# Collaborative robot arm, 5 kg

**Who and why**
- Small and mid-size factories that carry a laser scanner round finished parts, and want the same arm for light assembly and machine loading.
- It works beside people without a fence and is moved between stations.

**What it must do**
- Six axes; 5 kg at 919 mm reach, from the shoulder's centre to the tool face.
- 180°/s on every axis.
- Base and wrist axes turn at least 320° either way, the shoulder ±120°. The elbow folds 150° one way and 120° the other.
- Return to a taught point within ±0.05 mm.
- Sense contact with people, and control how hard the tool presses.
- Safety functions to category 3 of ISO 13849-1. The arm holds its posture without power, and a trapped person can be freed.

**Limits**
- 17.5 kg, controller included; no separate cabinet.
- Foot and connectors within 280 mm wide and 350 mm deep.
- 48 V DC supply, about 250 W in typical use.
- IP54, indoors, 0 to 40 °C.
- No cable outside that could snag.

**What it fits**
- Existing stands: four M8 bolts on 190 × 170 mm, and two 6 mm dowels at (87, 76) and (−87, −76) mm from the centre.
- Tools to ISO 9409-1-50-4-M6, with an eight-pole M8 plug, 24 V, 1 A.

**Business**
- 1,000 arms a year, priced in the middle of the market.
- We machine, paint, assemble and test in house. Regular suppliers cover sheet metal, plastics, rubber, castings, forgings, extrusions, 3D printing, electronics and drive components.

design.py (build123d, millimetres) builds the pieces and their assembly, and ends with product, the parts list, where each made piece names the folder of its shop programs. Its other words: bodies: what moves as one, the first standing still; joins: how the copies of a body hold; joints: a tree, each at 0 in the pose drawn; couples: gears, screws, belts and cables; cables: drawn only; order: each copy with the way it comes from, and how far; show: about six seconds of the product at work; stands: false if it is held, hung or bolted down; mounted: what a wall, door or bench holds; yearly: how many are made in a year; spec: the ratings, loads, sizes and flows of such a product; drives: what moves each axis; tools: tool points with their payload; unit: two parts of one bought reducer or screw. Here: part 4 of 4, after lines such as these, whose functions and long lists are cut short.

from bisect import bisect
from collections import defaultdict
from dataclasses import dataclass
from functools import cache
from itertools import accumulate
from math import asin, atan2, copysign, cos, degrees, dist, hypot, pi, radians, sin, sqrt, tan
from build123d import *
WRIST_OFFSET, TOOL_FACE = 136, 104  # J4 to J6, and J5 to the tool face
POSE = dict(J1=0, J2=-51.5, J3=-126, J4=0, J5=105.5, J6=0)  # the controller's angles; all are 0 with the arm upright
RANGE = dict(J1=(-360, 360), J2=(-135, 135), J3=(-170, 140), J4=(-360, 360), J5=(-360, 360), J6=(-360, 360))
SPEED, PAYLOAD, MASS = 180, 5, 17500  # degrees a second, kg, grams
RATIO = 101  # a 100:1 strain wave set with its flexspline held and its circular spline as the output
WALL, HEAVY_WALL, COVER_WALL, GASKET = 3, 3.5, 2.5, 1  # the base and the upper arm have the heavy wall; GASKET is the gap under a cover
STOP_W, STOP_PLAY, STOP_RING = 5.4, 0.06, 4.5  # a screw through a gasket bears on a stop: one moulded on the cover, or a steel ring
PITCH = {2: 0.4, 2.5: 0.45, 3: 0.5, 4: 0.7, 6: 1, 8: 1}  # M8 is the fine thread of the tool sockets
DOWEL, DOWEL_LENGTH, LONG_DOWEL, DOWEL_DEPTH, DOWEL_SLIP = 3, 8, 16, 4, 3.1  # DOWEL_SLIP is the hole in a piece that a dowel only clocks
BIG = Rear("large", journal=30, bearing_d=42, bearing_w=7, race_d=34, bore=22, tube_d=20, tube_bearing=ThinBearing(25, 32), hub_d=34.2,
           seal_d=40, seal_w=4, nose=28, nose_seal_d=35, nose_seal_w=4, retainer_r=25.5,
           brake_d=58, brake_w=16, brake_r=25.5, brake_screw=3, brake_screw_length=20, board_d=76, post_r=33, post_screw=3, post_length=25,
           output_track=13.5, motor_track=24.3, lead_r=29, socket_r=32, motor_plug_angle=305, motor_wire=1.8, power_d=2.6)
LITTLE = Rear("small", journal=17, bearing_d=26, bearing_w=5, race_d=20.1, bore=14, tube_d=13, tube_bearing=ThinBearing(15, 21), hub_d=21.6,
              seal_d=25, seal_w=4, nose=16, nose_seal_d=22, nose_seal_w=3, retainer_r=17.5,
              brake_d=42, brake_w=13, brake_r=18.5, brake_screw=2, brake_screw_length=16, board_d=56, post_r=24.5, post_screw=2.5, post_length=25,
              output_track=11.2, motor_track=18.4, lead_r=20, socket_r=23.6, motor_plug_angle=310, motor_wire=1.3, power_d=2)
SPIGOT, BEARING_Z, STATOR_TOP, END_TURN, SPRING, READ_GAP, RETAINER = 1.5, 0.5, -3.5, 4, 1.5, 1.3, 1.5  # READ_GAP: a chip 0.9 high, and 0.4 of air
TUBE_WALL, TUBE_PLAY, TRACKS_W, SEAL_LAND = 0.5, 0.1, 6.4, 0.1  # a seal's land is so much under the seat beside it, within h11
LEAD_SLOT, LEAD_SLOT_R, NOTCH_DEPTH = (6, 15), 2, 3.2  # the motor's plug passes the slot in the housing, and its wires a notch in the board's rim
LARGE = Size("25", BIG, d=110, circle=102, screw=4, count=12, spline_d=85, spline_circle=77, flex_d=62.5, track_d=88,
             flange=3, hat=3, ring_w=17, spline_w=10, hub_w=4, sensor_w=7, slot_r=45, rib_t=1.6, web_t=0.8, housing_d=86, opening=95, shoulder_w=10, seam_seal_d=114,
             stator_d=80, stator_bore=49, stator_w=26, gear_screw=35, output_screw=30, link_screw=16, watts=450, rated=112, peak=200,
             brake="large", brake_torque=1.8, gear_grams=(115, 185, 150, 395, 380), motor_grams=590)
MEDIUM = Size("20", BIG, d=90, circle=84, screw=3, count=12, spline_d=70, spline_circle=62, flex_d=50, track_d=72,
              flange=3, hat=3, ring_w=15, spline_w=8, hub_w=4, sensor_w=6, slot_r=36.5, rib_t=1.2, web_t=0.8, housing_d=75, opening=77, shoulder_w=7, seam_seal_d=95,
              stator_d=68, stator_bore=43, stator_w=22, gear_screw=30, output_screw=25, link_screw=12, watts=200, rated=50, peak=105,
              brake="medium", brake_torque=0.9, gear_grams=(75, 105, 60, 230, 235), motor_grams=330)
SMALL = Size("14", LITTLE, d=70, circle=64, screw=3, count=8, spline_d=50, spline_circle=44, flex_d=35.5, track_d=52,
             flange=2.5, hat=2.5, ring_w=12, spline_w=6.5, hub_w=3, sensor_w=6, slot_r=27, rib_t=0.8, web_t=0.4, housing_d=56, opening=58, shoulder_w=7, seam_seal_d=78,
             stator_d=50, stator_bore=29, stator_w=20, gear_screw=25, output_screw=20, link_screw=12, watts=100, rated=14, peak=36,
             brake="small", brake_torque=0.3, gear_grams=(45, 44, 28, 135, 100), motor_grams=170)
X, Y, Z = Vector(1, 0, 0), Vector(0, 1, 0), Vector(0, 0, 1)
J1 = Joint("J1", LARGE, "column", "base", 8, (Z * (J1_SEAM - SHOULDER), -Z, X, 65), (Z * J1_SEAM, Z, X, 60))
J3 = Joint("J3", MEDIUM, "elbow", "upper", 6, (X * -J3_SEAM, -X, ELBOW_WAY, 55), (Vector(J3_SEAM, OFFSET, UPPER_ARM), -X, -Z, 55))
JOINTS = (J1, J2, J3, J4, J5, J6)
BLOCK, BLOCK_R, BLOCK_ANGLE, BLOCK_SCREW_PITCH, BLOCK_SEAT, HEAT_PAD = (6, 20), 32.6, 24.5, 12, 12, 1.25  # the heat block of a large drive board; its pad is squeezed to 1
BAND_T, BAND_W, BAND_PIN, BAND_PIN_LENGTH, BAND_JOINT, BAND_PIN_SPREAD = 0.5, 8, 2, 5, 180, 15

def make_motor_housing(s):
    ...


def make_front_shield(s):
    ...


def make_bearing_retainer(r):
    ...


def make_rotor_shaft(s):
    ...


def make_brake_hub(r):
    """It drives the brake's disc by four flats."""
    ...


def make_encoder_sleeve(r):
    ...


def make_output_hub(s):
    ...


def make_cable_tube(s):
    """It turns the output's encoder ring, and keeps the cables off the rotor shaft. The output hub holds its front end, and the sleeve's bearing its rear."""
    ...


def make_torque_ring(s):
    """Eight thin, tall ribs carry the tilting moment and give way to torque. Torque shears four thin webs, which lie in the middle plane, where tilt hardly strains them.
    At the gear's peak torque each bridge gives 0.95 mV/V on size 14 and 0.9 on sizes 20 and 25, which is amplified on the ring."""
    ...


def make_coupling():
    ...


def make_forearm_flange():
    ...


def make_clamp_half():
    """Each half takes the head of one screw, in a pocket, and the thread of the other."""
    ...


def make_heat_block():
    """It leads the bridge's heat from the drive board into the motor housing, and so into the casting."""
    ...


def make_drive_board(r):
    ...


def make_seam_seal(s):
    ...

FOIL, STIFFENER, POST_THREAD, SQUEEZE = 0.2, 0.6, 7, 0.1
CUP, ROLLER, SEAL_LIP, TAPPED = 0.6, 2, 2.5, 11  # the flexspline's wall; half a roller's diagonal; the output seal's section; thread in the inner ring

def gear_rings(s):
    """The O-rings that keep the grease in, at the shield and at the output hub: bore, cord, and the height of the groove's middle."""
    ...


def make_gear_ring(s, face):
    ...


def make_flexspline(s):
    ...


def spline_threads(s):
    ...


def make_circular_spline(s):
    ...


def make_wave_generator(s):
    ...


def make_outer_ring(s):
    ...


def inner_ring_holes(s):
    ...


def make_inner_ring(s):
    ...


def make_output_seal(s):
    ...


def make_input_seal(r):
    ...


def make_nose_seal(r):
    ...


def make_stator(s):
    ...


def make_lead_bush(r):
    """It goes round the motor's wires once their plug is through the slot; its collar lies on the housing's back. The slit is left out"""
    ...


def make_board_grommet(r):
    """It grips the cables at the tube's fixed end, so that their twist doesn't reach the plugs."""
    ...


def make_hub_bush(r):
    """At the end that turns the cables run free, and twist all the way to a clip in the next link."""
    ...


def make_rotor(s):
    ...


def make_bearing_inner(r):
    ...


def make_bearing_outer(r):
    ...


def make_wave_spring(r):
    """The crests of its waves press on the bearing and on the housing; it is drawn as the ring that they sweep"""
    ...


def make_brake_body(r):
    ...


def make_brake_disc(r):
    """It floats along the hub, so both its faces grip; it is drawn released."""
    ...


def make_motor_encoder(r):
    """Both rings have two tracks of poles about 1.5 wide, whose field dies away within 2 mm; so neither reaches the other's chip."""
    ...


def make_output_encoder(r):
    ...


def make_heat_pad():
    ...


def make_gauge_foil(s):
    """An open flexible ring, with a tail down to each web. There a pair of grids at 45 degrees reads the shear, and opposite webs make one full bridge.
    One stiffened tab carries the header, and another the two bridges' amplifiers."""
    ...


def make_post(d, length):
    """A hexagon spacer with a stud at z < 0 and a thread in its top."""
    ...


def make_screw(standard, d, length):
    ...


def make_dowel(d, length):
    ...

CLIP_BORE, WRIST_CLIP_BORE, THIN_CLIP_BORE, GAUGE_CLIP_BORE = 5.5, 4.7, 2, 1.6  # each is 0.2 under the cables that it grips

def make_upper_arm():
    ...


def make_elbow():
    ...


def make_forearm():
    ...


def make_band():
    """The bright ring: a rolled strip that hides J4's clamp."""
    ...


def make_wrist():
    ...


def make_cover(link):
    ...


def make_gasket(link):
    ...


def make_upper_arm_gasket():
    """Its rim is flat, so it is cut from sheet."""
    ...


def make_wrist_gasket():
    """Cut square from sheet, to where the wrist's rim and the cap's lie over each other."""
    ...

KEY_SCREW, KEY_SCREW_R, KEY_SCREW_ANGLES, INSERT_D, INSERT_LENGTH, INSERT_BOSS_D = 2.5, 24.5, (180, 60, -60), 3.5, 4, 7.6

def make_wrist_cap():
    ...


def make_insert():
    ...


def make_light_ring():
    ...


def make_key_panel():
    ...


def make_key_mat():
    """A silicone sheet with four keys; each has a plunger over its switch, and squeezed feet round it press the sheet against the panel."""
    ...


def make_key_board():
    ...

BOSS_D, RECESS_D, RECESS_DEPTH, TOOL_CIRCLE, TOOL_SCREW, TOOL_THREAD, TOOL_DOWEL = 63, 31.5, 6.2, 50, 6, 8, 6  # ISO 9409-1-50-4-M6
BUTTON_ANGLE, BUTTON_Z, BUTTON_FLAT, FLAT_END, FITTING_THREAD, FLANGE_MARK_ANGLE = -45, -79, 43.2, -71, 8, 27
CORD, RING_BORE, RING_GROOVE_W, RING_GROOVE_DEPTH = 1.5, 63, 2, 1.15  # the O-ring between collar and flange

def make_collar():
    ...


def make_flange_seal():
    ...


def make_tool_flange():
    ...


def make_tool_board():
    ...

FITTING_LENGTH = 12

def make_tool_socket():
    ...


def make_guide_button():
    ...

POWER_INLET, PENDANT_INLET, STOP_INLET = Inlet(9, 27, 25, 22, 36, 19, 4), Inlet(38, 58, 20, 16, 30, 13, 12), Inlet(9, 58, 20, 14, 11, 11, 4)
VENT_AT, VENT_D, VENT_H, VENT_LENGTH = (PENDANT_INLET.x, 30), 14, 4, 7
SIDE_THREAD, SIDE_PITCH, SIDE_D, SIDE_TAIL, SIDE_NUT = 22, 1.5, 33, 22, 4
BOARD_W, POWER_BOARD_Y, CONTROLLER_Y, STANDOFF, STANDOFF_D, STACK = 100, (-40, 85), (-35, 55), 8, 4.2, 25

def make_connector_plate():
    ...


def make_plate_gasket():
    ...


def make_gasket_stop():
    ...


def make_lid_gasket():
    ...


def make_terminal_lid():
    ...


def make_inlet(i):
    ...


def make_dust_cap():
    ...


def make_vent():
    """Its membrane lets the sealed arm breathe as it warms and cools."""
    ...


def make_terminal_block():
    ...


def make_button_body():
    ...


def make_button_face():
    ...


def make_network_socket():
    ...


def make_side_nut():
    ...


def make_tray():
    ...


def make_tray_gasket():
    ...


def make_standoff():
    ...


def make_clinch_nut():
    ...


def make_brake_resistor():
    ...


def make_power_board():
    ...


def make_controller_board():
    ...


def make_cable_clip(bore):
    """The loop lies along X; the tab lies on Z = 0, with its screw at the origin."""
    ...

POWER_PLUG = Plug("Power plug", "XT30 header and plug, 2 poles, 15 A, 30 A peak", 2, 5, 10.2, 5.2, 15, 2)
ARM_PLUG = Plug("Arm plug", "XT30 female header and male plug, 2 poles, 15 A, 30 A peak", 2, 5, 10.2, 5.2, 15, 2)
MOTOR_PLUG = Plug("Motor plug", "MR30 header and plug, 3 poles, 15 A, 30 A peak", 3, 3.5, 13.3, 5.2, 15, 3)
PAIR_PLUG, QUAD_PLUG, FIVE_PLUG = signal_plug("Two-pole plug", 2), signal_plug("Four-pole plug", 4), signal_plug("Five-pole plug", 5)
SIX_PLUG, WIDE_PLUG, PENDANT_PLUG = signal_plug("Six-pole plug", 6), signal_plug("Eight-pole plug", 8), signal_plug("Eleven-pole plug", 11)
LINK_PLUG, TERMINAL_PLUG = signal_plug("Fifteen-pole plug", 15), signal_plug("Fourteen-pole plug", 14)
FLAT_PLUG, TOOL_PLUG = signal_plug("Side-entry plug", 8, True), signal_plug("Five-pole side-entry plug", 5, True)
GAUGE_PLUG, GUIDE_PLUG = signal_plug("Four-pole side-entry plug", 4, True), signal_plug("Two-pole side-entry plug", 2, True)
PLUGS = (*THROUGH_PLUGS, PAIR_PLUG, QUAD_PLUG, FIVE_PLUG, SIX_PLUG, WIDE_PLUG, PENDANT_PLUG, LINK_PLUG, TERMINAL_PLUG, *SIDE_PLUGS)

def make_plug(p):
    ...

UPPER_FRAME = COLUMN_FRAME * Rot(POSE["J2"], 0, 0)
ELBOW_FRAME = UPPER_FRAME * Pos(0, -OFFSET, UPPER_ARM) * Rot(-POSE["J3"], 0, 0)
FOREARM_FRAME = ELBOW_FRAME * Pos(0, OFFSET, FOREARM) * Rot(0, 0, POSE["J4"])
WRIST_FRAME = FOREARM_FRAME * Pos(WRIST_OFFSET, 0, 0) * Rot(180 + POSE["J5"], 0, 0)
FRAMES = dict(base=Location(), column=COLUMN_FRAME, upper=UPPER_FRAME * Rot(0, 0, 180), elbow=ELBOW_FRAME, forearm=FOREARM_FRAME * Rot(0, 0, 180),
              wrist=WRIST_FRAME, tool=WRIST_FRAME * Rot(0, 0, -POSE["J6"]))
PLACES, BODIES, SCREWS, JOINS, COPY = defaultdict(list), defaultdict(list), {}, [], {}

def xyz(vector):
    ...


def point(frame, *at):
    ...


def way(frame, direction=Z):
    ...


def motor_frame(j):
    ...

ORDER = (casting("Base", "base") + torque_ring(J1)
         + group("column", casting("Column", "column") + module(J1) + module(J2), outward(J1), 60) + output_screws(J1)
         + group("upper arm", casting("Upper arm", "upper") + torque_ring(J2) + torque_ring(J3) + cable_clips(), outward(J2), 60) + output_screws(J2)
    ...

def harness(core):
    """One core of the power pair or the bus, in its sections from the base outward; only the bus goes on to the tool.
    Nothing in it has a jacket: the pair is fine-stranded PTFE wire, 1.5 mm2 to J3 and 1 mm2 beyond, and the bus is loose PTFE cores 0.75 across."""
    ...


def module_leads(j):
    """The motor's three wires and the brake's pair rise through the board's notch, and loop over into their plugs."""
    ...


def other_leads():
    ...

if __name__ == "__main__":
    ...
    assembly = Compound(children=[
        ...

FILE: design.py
        *[place * make_gear_ring(LARGE, 1) for place in PLACES["O-ring 65x0.6"]],  # O-ring 65x0.6
        *[place * make_brake_body(BIG) for place in PLACES["Brake body large"]],  # Brake body large
        *[place * make_brake_disc(BIG) for place in PLACES["Brake disc large"]],  # Brake disc large
        *[place * make_brake_hub(BIG) for place in PLACES["Brake hub large"]],  # Brake hub large
        *[place * make_motor_encoder(BIG) for place in PLACES["Motor encoder ring large"]],  # Motor encoder ring large
        *[place * make_output_encoder(BIG) for place in PLACES["Output encoder ring large"]],  # Output encoder ring large
        *[place * make_encoder_sleeve(BIG) for place in PLACES["Encoder sleeve large"]],  # Encoder sleeve large
        *[place * make_bearing_inner(BIG.tube_bearing) for place in PLACES["Tube bearing inner ring large"]],  # Tube bearing inner ring large
        *[place * make_bearing_outer(BIG.tube_bearing) for place in PLACES["Tube bearing outer ring large"]],  # Tube bearing outer ring large
        *[place * make_post(3, 25) for place in PLACES["Post M3x25"]],  # Post M3x25
        *[place * make_drive_board(BIG) for place in PLACES["Drive board large"]],  # Drive board large
        *[place * make_plug(POWER_PLUG) for place in PLACES["Power plug"]],  # Power plug
        *[place * make_plug(QUAD_PLUG) for place in PLACES["Four-pole plug"]],  # Four-pole plug
        *[place * make_plug(MOTOR_PLUG) for place in PLACES["Motor plug"]],  # Motor plug
        *[place * make_plug(PAIR_PLUG) for place in PLACES["Two-pole plug"]],  # Two-pole plug
        *[place * make_board_grommet(BIG) for place in PLACES["Board grommet large"]],  # Board grommet large
        *[place * make_hub_bush(BIG) for place in PLACES["Hub bush large"]],  # Hub bush large
        *[place * make_heat_block() for place in PLACES["Heat block"]],  # Heat block
        *[place * make_heat_pad() for place in PLACES["Heat pad"]],  # Heat pad
        *[place * make_seam_seal(LARGE) for place in PLACES["Seam seal 25"]],  # Seam seal 25
        *[place * make_upper_arm() for place in PLACES["Upper arm"]],  # Upper arm
        *[place * make_torque_ring(MEDIUM) for place in PLACES["Torque ring 20"]],  # Torque ring 20
        *[place * make_gauge_foil(MEDIUM) for place in PLACES["Gauge foil 20"]],  # Gauge foil 20
        *[place * make_cable_clip(CLIP_BORE) for place in PLACES["Cable clip 5.5"]],  # Cable clip 5.5
        *[place * make_cable_clip(WRIST_CLIP_BORE) for place in PLACES["Cable clip 4.7"]],  # Cable clip 4.7
        *[place * make_cable_clip(THIN_CLIP_BORE) for place in PLACES["Cable clip 2"]],  # Cable clip 2
        *[place * make_cable_clip(GAUGE_CLIP_BORE) for place in PLACES["Cable clip 1.6"]],  # Cable clip 1.6
        *[place * make_elbow() for place in PLACES["Elbow"]],  # Elbow
        *[place * make_motor_housing(MEDIUM) for place in PLACES["Motor housing 20"]],  # Motor housing 20
        *[place * make_rotor_shaft(MEDIUM) for place in PLACES["Rotor shaft 20"]],  # Rotor shaft 20
        *[place * make_front_shield(MEDIUM) for place in PLACES["Front shield 20"]],  # Front shield 20
        *[place * make_stator(MEDIUM) for place in PLACES["Stator 20"]],  # Stator 20
        *[place * make_rotor(MEDIUM) for place in PLACES["Rotor 20"]],  # Rotor 20
        *[place * make_flexspline(MEDIUM) for place in PLACES["Flexspline 20"]],  # Flexspline 20
        *[place * make_outer_ring(MEDIUM) for place in PLACES["Crossed roller outer ring 20"]],  # Crossed roller outer ring 20
        *[place * make_circular_spline(MEDIUM) for place in PLACES["Circular spline 20"]],  # Circular spline 20
        *[place * make_inner_ring(MEDIUM) for place in PLACES["Crossed roller inner ring 20"]],  # Crossed roller inner ring 20
        *[place * make_wave_generator(MEDIUM) for place in PLACES["Wave generator 20"]],  # Wave generator 20
        *[place * make_output_hub(MEDIUM) for place in PLACES["Output hub 20"]],  # Output hub 20
        *[place * make_cable_tube(MEDIUM) for place in PLACES["Cable tube 20"]],  # Cable tube 20
        *[place * make_output_seal(MEDIUM) for place in PLACES["Output seal 20"]],  # Output seal 20
        *[place * make_gear_ring(MEDIUM, 0) for place in PLACES["O-ring 75x1"]],  # O-ring 75x1
        *[place * make_gear_ring(MEDIUM, 1) for place in PLACES["O-ring 52.5x0.6"]],  # O-ring 52.5x0.6
        *[place * make_brake_body(BIG) for place in PLACES["Brake body medium"]],  # Brake body medium
        *[place * make_brake_disc(BIG) for place in PLACES["Brake disc medium"]],  # Brake disc medium
        *[place * make_seam_seal(MEDIUM) for place in PLACES["Seam seal 20"]],  # Seam seal 20
        *[place * make_motor_housing(SMALL) for place in PLACES["Motor housing 14"]],  # Motor housing 14
        *[place * make_rotor_shaft(SMALL) for place in PLACES["Rotor shaft 14"]],  # Rotor shaft 14
        *[place * make_front_shield(SMALL) for place in PLACES["Front shield 14"]],  # Front shield 14
        *[place * make_stator(SMALL) for place in PLACES["Stator 14"]],  # Stator 14
        *[place * make_rotor(SMALL) for place in PLACES["Rotor 14"]],  # Rotor 14
        *[place * make_flexspline(SMALL) for place in PLACES["Flexspline 14"]],  # Flexspline 14
        *[place * make_outer_ring(SMALL) for place in PLACES["Crossed roller outer ring 14"]],  # Crossed roller outer ring 14
        *[place * make_circular_spline(SMALL) for place in PLACES["Circular spline 14"]],  # Circular spline 14
        *[place * make_inner_ring(SMALL) for place in PLACES["Crossed roller inner ring 14"]],  # Crossed roller inner ring 14
        *[place * make_wave_generator(SMALL) for place in PLACES["Wave generator 14"]],  # Wave generator 14
        *[place * make_output_hub(SMALL) for place in PLACES["Output hub 14"]],  # Output hub 14
        *[place * make_cable_tube(SMALL) for place in PLACES["Cable tube 14"]],  # Cable tube 14
        *[place * make_nose_seal(LITTLE) for place in PLACES["Nose seal small"]],  # Nose seal small
        *[place * make_lead_bush(LITTLE) for place in PLACES["Lead bush small"]],  # Lead bush small
        *[place * make_wave_spring(LITTLE) for place in PLACES["Wave spring small"]],  # Wave spring small
        *[place * make_bearing_inner(LITTLE) for place in PLACES["Bearing inner ring small"]],  # Bearing inner ring small
        *[place * make_bearing_outer(LITTLE) for place in PLACES["Bearing outer ring small"]],  # Bearing outer ring small
        *[place * make_bearing_retainer(LITTLE) for place in PLACES["Bearing retainer small"]],  # Bearing retainer small
        *[place * make_input_seal(LITTLE) for place in PLACES["Shaft seal small"]],  # Shaft seal small
        *[place * make_output_seal(SMALL) for place in PLACES["Output seal 14"]],  # Output seal 14
        *[place * make_gear_ring(SMALL, 0) for place in PLACES["O-ring 55x1"]],  # O-ring 55x1
        *[place * make_gear_ring(SMALL, 1) for place in PLACES["O-ring 38x0.6"]],  # O-ring 38x0.6
        *[place * make_brake_body(LITTLE) for place in PLACES["Brake body small"]],  # Brake body small
        *[place * make_brake_disc(LITTLE) for place in PLACES["Brake disc small"]],  # Brake disc small
        *[place * make_brake_hub(LITTLE) for place in PLACES["Brake hub small"]],  # Brake hub small
        *[place * make_motor_encoder(LITTLE) for place in PLACES["Motor encoder ring small"]],  # Motor encoder ring small
        *[place * make_output_encoder(LITTLE) for place in PLACES["Output encoder ring small"]],  # Output encoder ring small
        *[place * make_encoder_sleeve(LITTLE) for place in PLACES["Encoder sleeve small"]],  # Encoder sleeve small
        *[place * make_bearing_inner(LITTLE.tube_bearing) for place in PLACES["Tube bearing inner ring small"]],  # Tube bearing inner ring small
        *[place * make_bearing_outer(LITTLE.tube_bearing) for place in PLACES["Tube bearing outer ring small"]],  # Tube bearing outer ring small
        *[place * make_post(2.5, 25) for place in PLACES["Post M2.5x25"]],  # Post M2.5x25
        *[place * make_drive_board(LITTLE) for place in PLACES["Drive board small"]],  # Drive board small
        *[place * make_board_grommet(LITTLE) for place in PLACES["Board grommet small"]],  # Board grommet small
        *[place * make_hub_bush(LITTLE) for place in PLACES["Hub bush small"]],  # Hub bush small
        *[place * make_seam_seal(SMALL) for place in PLACES["Seam seal 14"]],  # Seam seal 14
        *[place * make_torque_ring(SMALL) for place in PLACES["Torque ring 14"]],  # Torque ring 14
        *[place * make_gauge_foil(SMALL) for place in PLACES["Gauge foil 14"]],  # Gauge foil 14
        *[place * make_coupling() for place in PLACES["Coupling"]],  # Coupling
        *[place * make_forearm() for place in PLACES["Forearm"]],  # Forearm
        *[place * make_forearm_flange() for place in PLACES["Forearm flange"]],  # Forearm flange
        *[place * make_clamp_half() for place in PLACES["Clamp half"]],  # Clamp half
        *[place * make_dowel(BAND_PIN, BAND_PIN_LENGTH) for place in PLACES["Dowel 2x5"]],  # Dowel 2x5
        *[place * make_band() for place in PLACES["Band"]],  # Band
        *[place * make_wrist() for place in PLACES["Wrist"]],  # Wrist
        *[place * make_guide_button() for place in PLACES["Guide button"]],  # Guide button
        *[place * make_tool_socket() for place in PLACES["Tool socket"]],  # Tool socket
        *[place * make_tool_flange() for place in PLACES["Tool flange"]],  # Tool flange
        *[place * make_tool_board() for place in PLACES["Tool board"]],  # Tool board
        *[place * make_plug(WIDE_PLUG) for place in PLACES["Eight-pole plug"]],  # Eight-pole plug
        *[place * make_plug(FLAT_PLUG) for place in PLACES["Side-entry plug"]],  # Side-entry plug
        *[place * make_plug(TOOL_PLUG) for place in PLACES["Five-pole side-entry plug"]],  # Five-pole side-entry plug
        *[place * make_plug(GAUGE_PLUG) for place in PLACES["Four-pole side-entry plug"]],  # Four-pole side-entry plug
        *[place * make_plug(GUIDE_PLUG) for place in PLACES["Two-pole side-entry plug"]],  # Two-pole side-entry plug
        *[place * make_plug(ARM_PLUG) for place in PLACES["Arm plug"]],  # Arm plug
        *[place * make_plug(FIVE_PLUG) for place in PLACES["Five-pole plug"]],  # Five-pole plug
        *[place * make_plug(SIX_PLUG) for place in PLACES["Six-pole plug"]],  # Six-pole plug
        *[place * make_plug(PENDANT_PLUG) for place in PLACES["Eleven-pole plug"]],  # Eleven-pole plug
        *[place * make_plug(LINK_PLUG) for place in PLACES["Fifteen-pole plug"]],  # Fifteen-pole plug
        *[place * make_plug(TERMINAL_PLUG) for place in PLACES["Fourteen-pole plug"]],  # Fourteen-pole plug
        *[place * make_collar() for place in PLACES["Collar"]],  # Collar
        *[place * make_flange_seal() for place in PLACES["Flange seal"]],  # Flange seal
        *[place * make_wrist_cap() for place in PLACES["Wrist cap"]],  # Wrist cap
        *[place * make_insert() for place in PLACES["Insert"]],  # Insert
        *[place * make_key_panel() for place in PLACES["Key panel"]],  # Key panel
        *[place * make_wrist_gasket() for place in PLACES["Wrist gasket"]],  # Wrist gasket
        *[place * make_key_board() for place in PLACES["Key board"]],  # Key board
        *[place * make_light_ring() for place in PLACES["Light ring"]],  # Light ring
        *[place * make_key_mat() for place in PLACES["Key mat"]],  # Key mat
        *[place * make_gasket("column") for place in PLACES["Shoulder gasket"]],  # Shoulder gasket
        *[place * make_cover("column") for place in PLACES["Shoulder cover"]],  # Shoulder cover
        *[place * make_upper_arm_gasket() for place in PLACES["Upper arm gasket"]],  # Upper arm gasket
        *[place * make_cover("upper") for place in PLACES["Upper arm cover"]],  # Upper arm cover
        *[place * make_gasket("elbow") for place in PLACES["Elbow gasket"]],  # Elbow gasket
        *[place * make_cover("elbow") for place in PLACES["Elbow cover"]],  # Elbow cover
        *[place * make_gasket("forearm") for place in PLACES["Forearm gasket"]],  # Forearm gasket
        *[place * make_cover("forearm") for place in PLACES["Forearm cover"]],  # Forearm cover
        *[place * make_button_body() for place in PLACES["Power button body"]],  # Power button body
        *[place * make_button_face() for place in PLACES["Power button face"]],  # Power button face
        *[place * make_side_nut() for place in PLACES["Panel nut"]],  # Panel nut
        *[place * make_network_socket() for place in PLACES["Network socket"]],  # Network socket
        *[place * make_tray() for place in PLACES["Tray"]],  # Tray
        *[place * make_standoff() for place in PLACES["Standoff"]],  # Standoff
        *[place * make_clinch_nut() for place in PLACES["Clinch nut"]],  # Clinch nut
        *[place * make_brake_resistor() for place in PLACES["Brake resistor"]],  # Brake resistor
        *[place * make_power_board() for place in PLACES["Power board"]],  # Power board
        *[place * make_controller_board() for place in PLACES["Controller board"]],  # Controller board
        *[place * make_tray_gasket() for place in PLACES["Tray gasket"]],  # Tray gasket
        *[place * make_gasket_stop() for place in PLACES["Gasket stop"]],  # Gasket stop
        *[place * make_connector_plate() for place in PLACES["Connector plate"]],  # Connector plate
        *[place * make_inlet(POWER_INLET) for place in PLACES["Power inlet"]],  # Power inlet
        *[place * make_inlet(PENDANT_INLET) for place in PLACES["Pendant socket"]],  # Pendant socket
        *[place * make_inlet(STOP_INLET) for place in PLACES["Stop socket"]],  # Stop socket
        *[place * make_dust_cap() for place in PLACES["Dust cap"]],  # Dust cap
        *[place * make_vent() for place in PLACES["Vent"]],  # Vent
        *[place * make_terminal_block() for place in PLACES["Terminal block"]],  # Terminal block
        *[place * make_lid_gasket() for place in PLACES["Lid gasket"]],  # Lid gasket
        *[place * make_terminal_lid() for place in PLACES["Terminal lid"]],  # Terminal lid
        *[place * make_plate_gasket() for place in PLACES["Plate gasket"]],  # Plate gasket
        *[place * make_screw("ISO4762", 4, 16) for place in PLACES["Cap screw M4x16"]],  # Cap screw M4x16
        *[place * make_screw("ISO7380", 2.5, 6) for place in PLACES["Button screw M2.5x6"]],  # Button screw M2.5x6
        *[place * make_screw("ISO4762", 3, 20) for place in PLACES["Cap screw M3x20"]],  # Cap screw M3x20
        *[place * make_screw("ISO4762", 3, 6) for place in PLACES["Cap screw M3x6"]],  # Cap screw M3x6
        *[place * make_screw("ISO4762", 4, 35) for place in PLACES["Cap screw M4x35"]],  # Cap screw M4x35
        *[place * make_screw("ISO4762", 4, 30) for place in PLACES["Cap screw M4x30"]],  # Cap screw M4x30
        *[place * make_screw("ISO4762", 3, 12) for place in PLACES["Cap screw M3x12"]],  # Cap screw M3x12
        *[place * make_screw("ISO4762", 3, 30) for place in PLACES["Cap screw M3x30"]],  # Cap screw M3x30
        *[place * make_screw("ISO4762", 2, 16) for place in PLACES["Cap screw M2x16"]],  # Cap screw M2x16
        *[place * make_screw("ISO4762", 2.5, 6) for place in PLACES["Cap screw M2.5x6"]],  # Cap screw M2.5x6
        *[place * make_screw("ISO4762", 3, 25) for place in PLACES["Cap screw M3x25"]],  # Cap screw M3x25
        *[place * make_screw("ISO10642", 2, 6) for place in PLACES["Countersunk screw M2x6"]],  # Countersunk screw M2x6
        *[place * make_screw("ISO10642", 3, 12) for place in PLACES["Countersunk screw M3x12"]],  # Countersunk screw M3x12
        *[place * make_screw("ISO7380", 2.5, 8) for place in PLACES["Button screw M2.5x8"]],  # Button screw M2.5x8
        *[place * make_screw("ISO4762", 2.5, 10) for place in PLACES["Cap screw M2.5x10"]],  # Cap screw M2.5x10
        *[place * make_screw("ISO4762", 3, 10) for place in PLACES["Cap screw M3x10"]],  # Cap screw M3x10
        *[place * make_screw("ISO7380", 3, 8) for place in PLACES["Button screw M3x8"]],  # Button screw M3x8
        *[place * make_screw("ISO4762", 2.5, 5) for place in PLACES["Cap screw M2.5x5"]],  # Cap screw M2.5x5
    ])


# ---------------------------------------------------------------- product
DARK, SILVER, BRIGHT = "#37373b paint", "#b4b4ba paint", "aluminium"
CAST, BAR, SHEET, STEEL, SHELL = "aluminium A356", "aluminium 6061-T6", "aluminium 5052-H32", "alloy steel 42CrMo4", "PC-ABS"


def threads(holes):
    return [{"male": False, "d": h.d, "pitch": PITCH[h.d], "from": xyz(h.mouth), "to": xyz(h.mouth + h.way * h.depth)} for h in holes]


def thread(d, pitch, z0, z1, male=True):
    return {"male": male, "d": d, "pitch": pitch, "from": [0, 0, z0], "to": [0, 0, z1]}


def made(material, finish, *names, **more):
    return {name: {"folder": name.lower().replace(" ", "_"), "material": material, "finish": finish, **more} for name in names}


def bought(name, sold_as, material, finish, grams, **more):
    return {name: {"bought": sold_as, "material": material, "finish": finish, "grams": round(grams, 2), **more}}

def size_pieces(s):
    gear, motor = f"strain wave reducer unit, size {s.name}, 100:1, hollow hat type with crossed roller bearing", f"frameless servo motor {s.stator_d} x {s.stator_w}, 48 V {s.watts} W"
    flexspline, spline, wave, outer, inner = s.gear_grams
    brake, brake_grams = f"spring-applied brake {s.rear.brake_d} x {s.rear.brake_w}, 48 V 5 W, {s.brake_torque} N m", 200 if s.rear is BIG else 95
    return (made(BAR, "black anodised aluminium", f"Motor housing {s.name}") | made(BAR, BRIGHT, f"Front shield {s.name}", f"Output hub {s.name}") | made("stainless steel 304", "stainless steel", f"Cable tube {s.name}")
            | made(STEEL, "steel", f"Rotor shaft {s.name}", f"Torque ring {s.name}") | made("rubber NBR", "black rubber", f"Seam seal {s.name}")
            | bought(f"Flexspline {s.name}", gear, "steel", "steel", flexspline) | bought(f"Circular spline {s.name}", gear, "steel", "blackened steel", spline, threads=threads(spline_threads(s)))
            | bought(f"Wave generator {s.name}", gear, "steel", "steel", wave) | bought(f"Crossed roller outer ring {s.name}", gear, "steel", "steel", outer)
            | bought(f"Crossed roller inner ring {s.name}", gear, "steel", "steel", inner, threads=threads(inner_ring_holes(s)))
            | bought(f"Stator {s.name}", motor, "steel", "copper", 0.78 * s.motor_grams)
            | bought(f"Rotor {s.name}", motor, "steel", "blackened steel", 0.22 * s.motor_grams)
            | bought(f"Output seal {s.name}", f"lip seal for a {s.track_d} mm ring, {SEAL_LIP} wide", "rubber NBR", "black rubber", s.track_d / 40)
            | bought(f"Gauge foil {s.name}", f"two shear gauge full bridges, 1 kohm, each with its zero-drift amplifier, on a polyimide ring {2 * s.slot_r:g} across", "PET", "#c8842a plastic", 0.8)
            | bought(f"Brake body {s.brake}", brake, "steel", "zinc steel", 0.88 * brake_grams) | bought(f"Brake disc {s.brake}", brake, "steel", "blackened steel", 0.06 * brake_grams)
            | {f"O-ring {bore:g}x{cord:g}": {"bought": f"ORING {bore:g}x{cord:g}"} for bore, cord, _ in gear_rings(s)})


def rear_pieces(r, ball_bearing, bearing_grams, thin_bearing, thin_grams, motor_pairs, output_pairs):
    hole = f"for a {r.tube_d - 2 * TUBE_WALL:g} mm hole"
    nonius = lambda pairs: f"magnetic nonius encoder ring, {pairs} and {pairs - 1} pole pairs,"
    return (made(SHEET, BRIGHT, f"Bearing retainer {r.name}") | made("FR4", "green", f"Drive board {r.name}") | made(STEEL, "steel", f"Brake hub {r.name}") | made(BAR, BRIGHT, f"Encoder sleeve {r.name}")
            | bought(f"Tube bearing inner ring {r.name}", thin_bearing, "steel", "steel", 0.45 * thin_grams) | bought(f"Tube bearing outer ring {r.name}", thin_bearing, "steel", "steel", 0.55 * thin_grams)
            | bought(f"Bearing inner ring {r.name}", ball_bearing, "steel", "steel", 0.4 * bearing_grams) | bought(f"Bearing outer ring {r.name}", ball_bearing, "steel", "steel", 0.6 * bearing_grams)
            | bought(f"Wave spring {r.name}", f"wave spring washer for a {r.bearing_d} mm bearing, 3 free, {SPRING} fitted", "spring steel", "blackened steel", r.bearing_d / 40, flexible=True)
            | bought(f"Shaft seal {r.name}", f"lip seal {r.journal} x {r.seal_d} x {r.seal_w}", "rubber NBR", "black rubber", r.seal_d / 12)
            | bought(f"Nose seal {r.name}", f"lip seal {r.nose} x {r.nose_seal_d} x {r.nose_seal_w}", "rubber NBR", "black rubber", r.nose_seal_d / 15)
            | bought(f"Lead bush {r.name}", f"slit cable bush for a {LEAD_SLOT[1]} x {LEAD_SLOT[0]} slot, three wires of {r.motor_wire}", "silicone", "black rubber", 0.8)
            | bought(f"Board grommet {r.name}", f"slit four-hole cable insert {hole}", "silicone", "black rubber", r.bore / 18) | bought(f"Hub bush {r.name}", f"slit cable bush {hole}", "silicone", "black rubber", 0.2)
            | bought(f"Motor encoder ring {r.name}", f"{nonius(motor_pairs)} on a hub, bore {r.motor_ring_seat:g}", "steel", "black plastic", 0.8 * r.journal)
            | bought(f"Output encoder ring {r.name}", f"{nonius(output_pairs)} bore {r.ring_seat:g}", "steel", "black plastic", r.tube_d / 2.5) | post_piece(r.post_screw, r.post_length))


def post_piece(d, length):
    return bought(f"Post M{d}x{length}", f"hexagon spacer M{d} x {length}, male and female", "brass", "brass", d * d * length / 55,
                  threads=[thread(d, PITCH[d], 0, -2 * d), thread(d, PITCH[d], length, length - POST_THREAD, False)])


SIDE_THREADS, FITTING_THREADS = [thread(SIDE_THREAD, SIDE_PITCH, 0, -14)], [thread(FITTING_THREAD, PITCH[FITTING_THREAD], 0, -FITTING_LENGTH)]
BUTTON = "lit push button 22 mm, 24 V 1 A"
# The sockets and buttons are sealed types, and each comes with a gasket under its flange
# The terminal lid is a blanking cap: the hood of the user's plug, with its gland, takes its place on the same gasket and screws
# Every screw has a dry locking patch, which also shuts the holes that are tapped through
# The dowels are m6 in H7 holes and press by that; they are drawn at their nominal size
PIECES = (made(CAST, DARK, "Base", "Column", "Upper arm", "Elbow", "Forearm", "Wrist")
          | made(SHELL, SILVER, "Shoulder cover", "Elbow cover", "Forearm cover", "Wrist cap") | made(SHELL, DARK, "Upper arm cover") | made(SHELL, "#eeeeea plastic", "Terminal lid")
          | made("silicone", "black rubber", "Shoulder gasket", "Elbow gasket", "Forearm gasket")
          | made("foam", "black rubber", "Upper arm gasket", "Wrist gasket", "Tray gasket", "Plate gasket", "Lid gasket")  # closed-cell EPDM
          | made("PC", "#8fd0f2 plastic", "Light ring") | made("PC", "#55555b plastic", "Key panel") | made("silicone", "#2c2c30 plastic", "Key mat")
          | made(SHEET, BRIGHT, "Band", flexible=True) | made(SHEET, BRIGHT, "Tray", "Connector plate") | made(BAR, BRIGHT, "Collar", "Tool flange")
          | made(STEEL, "steel", "Coupling", "Forearm flange", "Clamp half") | made(BAR, BRIGHT, "Heat block") | made("FR4", "green", "Power board", "Controller board", "Tool board", "Key board")
          | size_pieces(LARGE) | size_pieces(MEDIUM) | size_pieces(SMALL)
          | rear_pieces(BIG, "ball bearing 6806, 30 x 42 x 7", 24, "ball bearing 6705, 25 x 32 x 4", 7, 64, 32)
          | rear_pieces(LITTLE, "ball bearing 6803, 17 x 26 x 5", 8, "ball bearing 6702, 15 x 21 x 4", 3.5, 32, 32)
          | {name: {"bought": f"{standard} M{d}x{length}", "finish": "zinc steel"} for name, (standard, d, length) in SCREWS.items()}
          | {f"Dowel {d}x{length}": {"bought": f"ISO2338 {d}x{length}"} for d, length in ((DOWEL, DOWEL_LENGTH), (DOWEL, LONG_DOWEL), (BAND_PIN, BAND_PIN_LENGTH))}
          | {"Standoff": {"bought": f"STANDOFF M3x{STANDOFF}"}, "Clinch nut": {"bought": "CLINCH M3"}, "Insert": {"bought": f"INSERT M{KEY_SCREW}x{INSERT_LENGTH}"}, "Flange seal": {"bought": f"ORING {RING_BORE}x{CORD}"}}
          | bought("Gasket stop", f"spacer ring 3.2 x {STOP_RING} x {GASKET}", "steel", "zinc steel", 0.06) | bought("Heat pad", f"thermal gap pad {BLOCK[0]} x {BLOCK[1]} x {HEAT_PAD}, 5 W/mK", "silicone", "grey rubber", 0.4)
          | {p.name: bought(p.name, p.sold_as, "PA6", "#e0b020 plastic" if p.pitch > 2 else "white plastic", p.grams)[p.name] for p in PLUGS}
          | {name: piece for bore in (CLIP_BORE, WRIST_CLIP_BORE, THIN_CLIP_BORE, GAUGE_CLIP_BORE)
             for name, piece in bought(f"Cable clip {bore:g}", f"nylon P-clip, {bore:g} mm", "PA6", "white plastic", bore / 10).items()}
          | bought("Brake resistor", "aluminium-housed resistor 2.2 ohm 100 W with a thermal cut-out", "aluminium", "brass", 115)
          | bought("Power inlet", "flanged circular inlet M23, 4 poles, 48 V 25 A", "brass", "nickel", 48)
          | bought("Pendant socket", "flanged circular socket M16, 12 poles, 24 V 2 A", "brass", "nickel", 24)
          | bought("Stop socket", "flanged circular socket M14, 4 poles, for a two-channel emergency stop box", "PA6", "black plastic", 8)
          | bought("Dust cap", "dust cap for an M14 socket", "TPE", "black rubber", 2)
          | bought("Vent", "screw-in pressure-equalising vent M8 x 1, IP67", "stainless steel", "stainless steel", 5, threads=[thread(FITTING_THREAD, PITCH[FITTING_THREAD], 0, -VENT_LENGTH)])
          | bought("Terminal block", "sealed panel header, 2 x 8 poles, 24 V 2 A", "PA6", "green plastic", 18)
          | bought("Power button body", BUTTON, "PA6", "black plastic", 16, threads=SIDE_THREADS) | bought("Power button face", BUTTON, "PC", "white plastic", 3)
          | bought("Network socket", "panel RJ45 socket 22 mm with a hinged cap", "PA6", "black plastic", 20, threads=SIDE_THREADS)
          | bought("Panel nut", "panel nut M22 x 1.5", "PA6", "black plastic", 1.2, threads=[thread(SIDE_THREAD, SIDE_PITCH, 0, SIDE_NUT, False)])
          | bought("Tool socket", "flanged panel socket M8, 8 poles, 30 V 1.5 A", "brass", "nickel", 9)
          | bought("Guide button", "sealed push button M8, 24 V 0.1 A", "stainless steel", "stainless steel", 5, threads=FITTING_THREADS))

CHAIN = ("base", "column", "upper", "elbow", "forearm", "wrist", "tool")
AXES = dict(J1=Z, J2=way(UPPER_FRAME, X), J3=way(UPPER_FRAME, -X), J4=way(ELBOW_FRAME), J5=way(FOREARM_FRAME, X), J6=way(WRIST_FRAME, -Z))
SCAN = [(dict(J1=-35, J2=55, J3=25, J4=0, J5=-30, J6=0), 1.2), (dict(J1=-40, J2=75, J3=35, J4=-45, J5=-25, J6=-180), 1.1), (dict(J1=0, J2=45, J3=15, J4=0, J5=-40, J6=0), 1.1),
        (dict(J1=20, J2=75, J3=35, J4=45, J5=-25, J6=180), 1.1), (dict.fromkeys(POSE, 0), 1.5)]

product = {
    "name": "Six-axis collaborative robot arm, 5 kg, 919 mm",
    "yearly": 1000,
    "pieces": PIECES,
    "bodies": {body: BODIES[body] for body in (*CHAIN, *(f"{j.name} rotor" for j in JOINTS))},
    "joins": JOINS,
    "joints": [{"name": j.name, "type": "hinge", "on": parent, "moves": child, "at": xyz(point(motor_frame(j), Z * (j.size.ring_z + j.size.ring_w / 2))), "axis": xyz(AXES[j.name]),
                "range": [end - POSE[j.name] for end in RANGE[j.name]]} for j, parent, child in zip(JOINTS, CHAIN, CHAIN[1:])]
              + [{"name": f"{j.name} rotor", "type": "hinge", "on": j.housed_in, "moves": f"{j.name} rotor", "at": xyz(point(motor_frame(j), Z * j.size.stack_top)), "axis": xyz(AXES[j.name])} for j in JOINTS],
    "couples": [{"follows": f"{j.name} rotor", "drive": j.name, "ratio": -RATIO if j in (J1, J3) else RATIO, "between": COPY[j.name]["gear"], "unit": True} for j in JOINTS],
    "drives": [{"joint": j.name, "by": COPY[j.name]["motor"], "rated": j.size.rated, "peak": j.size.peak, "speed": SPEED, "brake": True} for j in JOINTS],
    "tools": [{"on": "Tool flange-1", "at": xyz(point(FRAMES["tool"], Z * -TOOL_FACE)), "payload_kg": PAYLOAD}],
    # Supply: 48 V, 12 A (25 A peak), from the outside adapter, by the power inlet to the power board's 15 A fuse.
    #   When that supply has failed, the separate 48 V battery is plugged into the same inlet, to free a person.
    # Motor rail, 48 V: behind the two series switches of the stop circuit; the red and black pair, from drive board to drive board, J1 to J6. It feeds only the bridges.
    # Standing rail, 48 V, 1.4 A, 2 A fuse, ahead of the stop switches: two cores of the bus; it returns by the black wire. It feeds logic, encoders, brakes and tool, which a stop leaves alive.
    # 24 V, 2 A, from the power board's converter: the grey lead to the controller, which makes a 3.3 V for each of its two processors, and feeds pendant and terminals through a resetting fuse each.
    # 5 V, 0.3 A: each drive board's converter, from the standing rail, for encoders and lights. 3.3 V, 0.09 A: a linear regulator, from that 5 V.
    # Emergency stop, category 1: each of the controller's processors feeds one channel through a charge pump. They test them by turns against the voltage between the switches and behind them.
    #   Each runs through the pendant's stop button and the stop box (yellow lead); channel A also through the resistor's cut-out.
    #   When one opens, both processors see it at once; the drives brake the arm, in 0.3 s at most, and shut the brakes while they still hold it.
    #   0.5 s after it opened, that channel's timer on the power board drops its STOP line, with no processor in the way.
    #   Each STOP line holds one series switch, and goes up the bus, where it enables the gate drivers and the brake switches.
    #   While the dust cap is on, both channels are open and the drives stay off; a pendant or safeguard that isn't used has a bridging plug.
    # Safeguard stop, category 2: two inputs of their own on the terminals, each read by both processors. The arm stops on its path and is held by its motors; no brake slips.
    # Limits on force, speed and position, on two channels: each drive's processor reads gauge bridge A and reports to the controller's first processor;
    #   each drive's monitor reads bridge B and both encoders, and reports in checked frames to the second. A monitor takes its own joint's torque off; either of the controller's opens the stop circuit.
    # Release: the pendant's hold-to-run key, by one core of the bus, lets the chosen brake open in short pulses in a stop, with the bridges dead.
    # Power button: two wires for its contact and two for its lamp, to the controller.
    # Bus, green: standing rail, CAN, both stop lines and the release line, from the controller by the same way as the power pair. From J6 to the tool: standing rail, its return and CAN.
    # Each motor: the three-phase bridge of its drive board, three orange wires (11 A and 20 A peak on J1 and J2, 12 A peak on J3, 5 A peak on J4 to J6).
    # Each brake: two switches in series on the drive board, 48 V, 0.1 A, blue lead. Both encoders: nonius chips on the drive board, facing their rings; the turn of each joint is counted and stored.
    # Each torque ring: 3.3 V, 7 mA, and the two amplified signals, by the white lead through the hollow. Keys and lights: J6's drive board, 5 V, grey lead.
    # Tool socket and guide button: the tool board's converter, 24 V, 1 A, behind a resetting fuse, grey leads.
    "cables": [*(lead for core in ("plus", "minus", "bus") for lead in harness(core)), *(lead for j in JOINTS for lead in module_leads(j)), *other_leads()],
    "order": ORDER,
    "show": [{"move": move, "seconds": seconds} for move, seconds in SCAN],
    "stands": False,
    "mounted": ["Base-1"],
    "spec": {"grams": MASS, "volts": 48, "watts": 250, "ip": 54, "mates": [["Tool flange-1", f"PCD {TOOL_CIRCLE}"]],
             # The payload, with as much again for speeding up, and each gear's peak torque.
             "loads": [{"on": "Tool flange-1", "newtons": round(2 * 9.81 * PAYLOAD), "way": [0, 0, -1], "at": xyz(point(FRAMES["tool"], Z * -TOOL_FACE))},
                       *({"joint": j.name, "newton_metres": j.size.peak} for j in JOINTS)]},
}
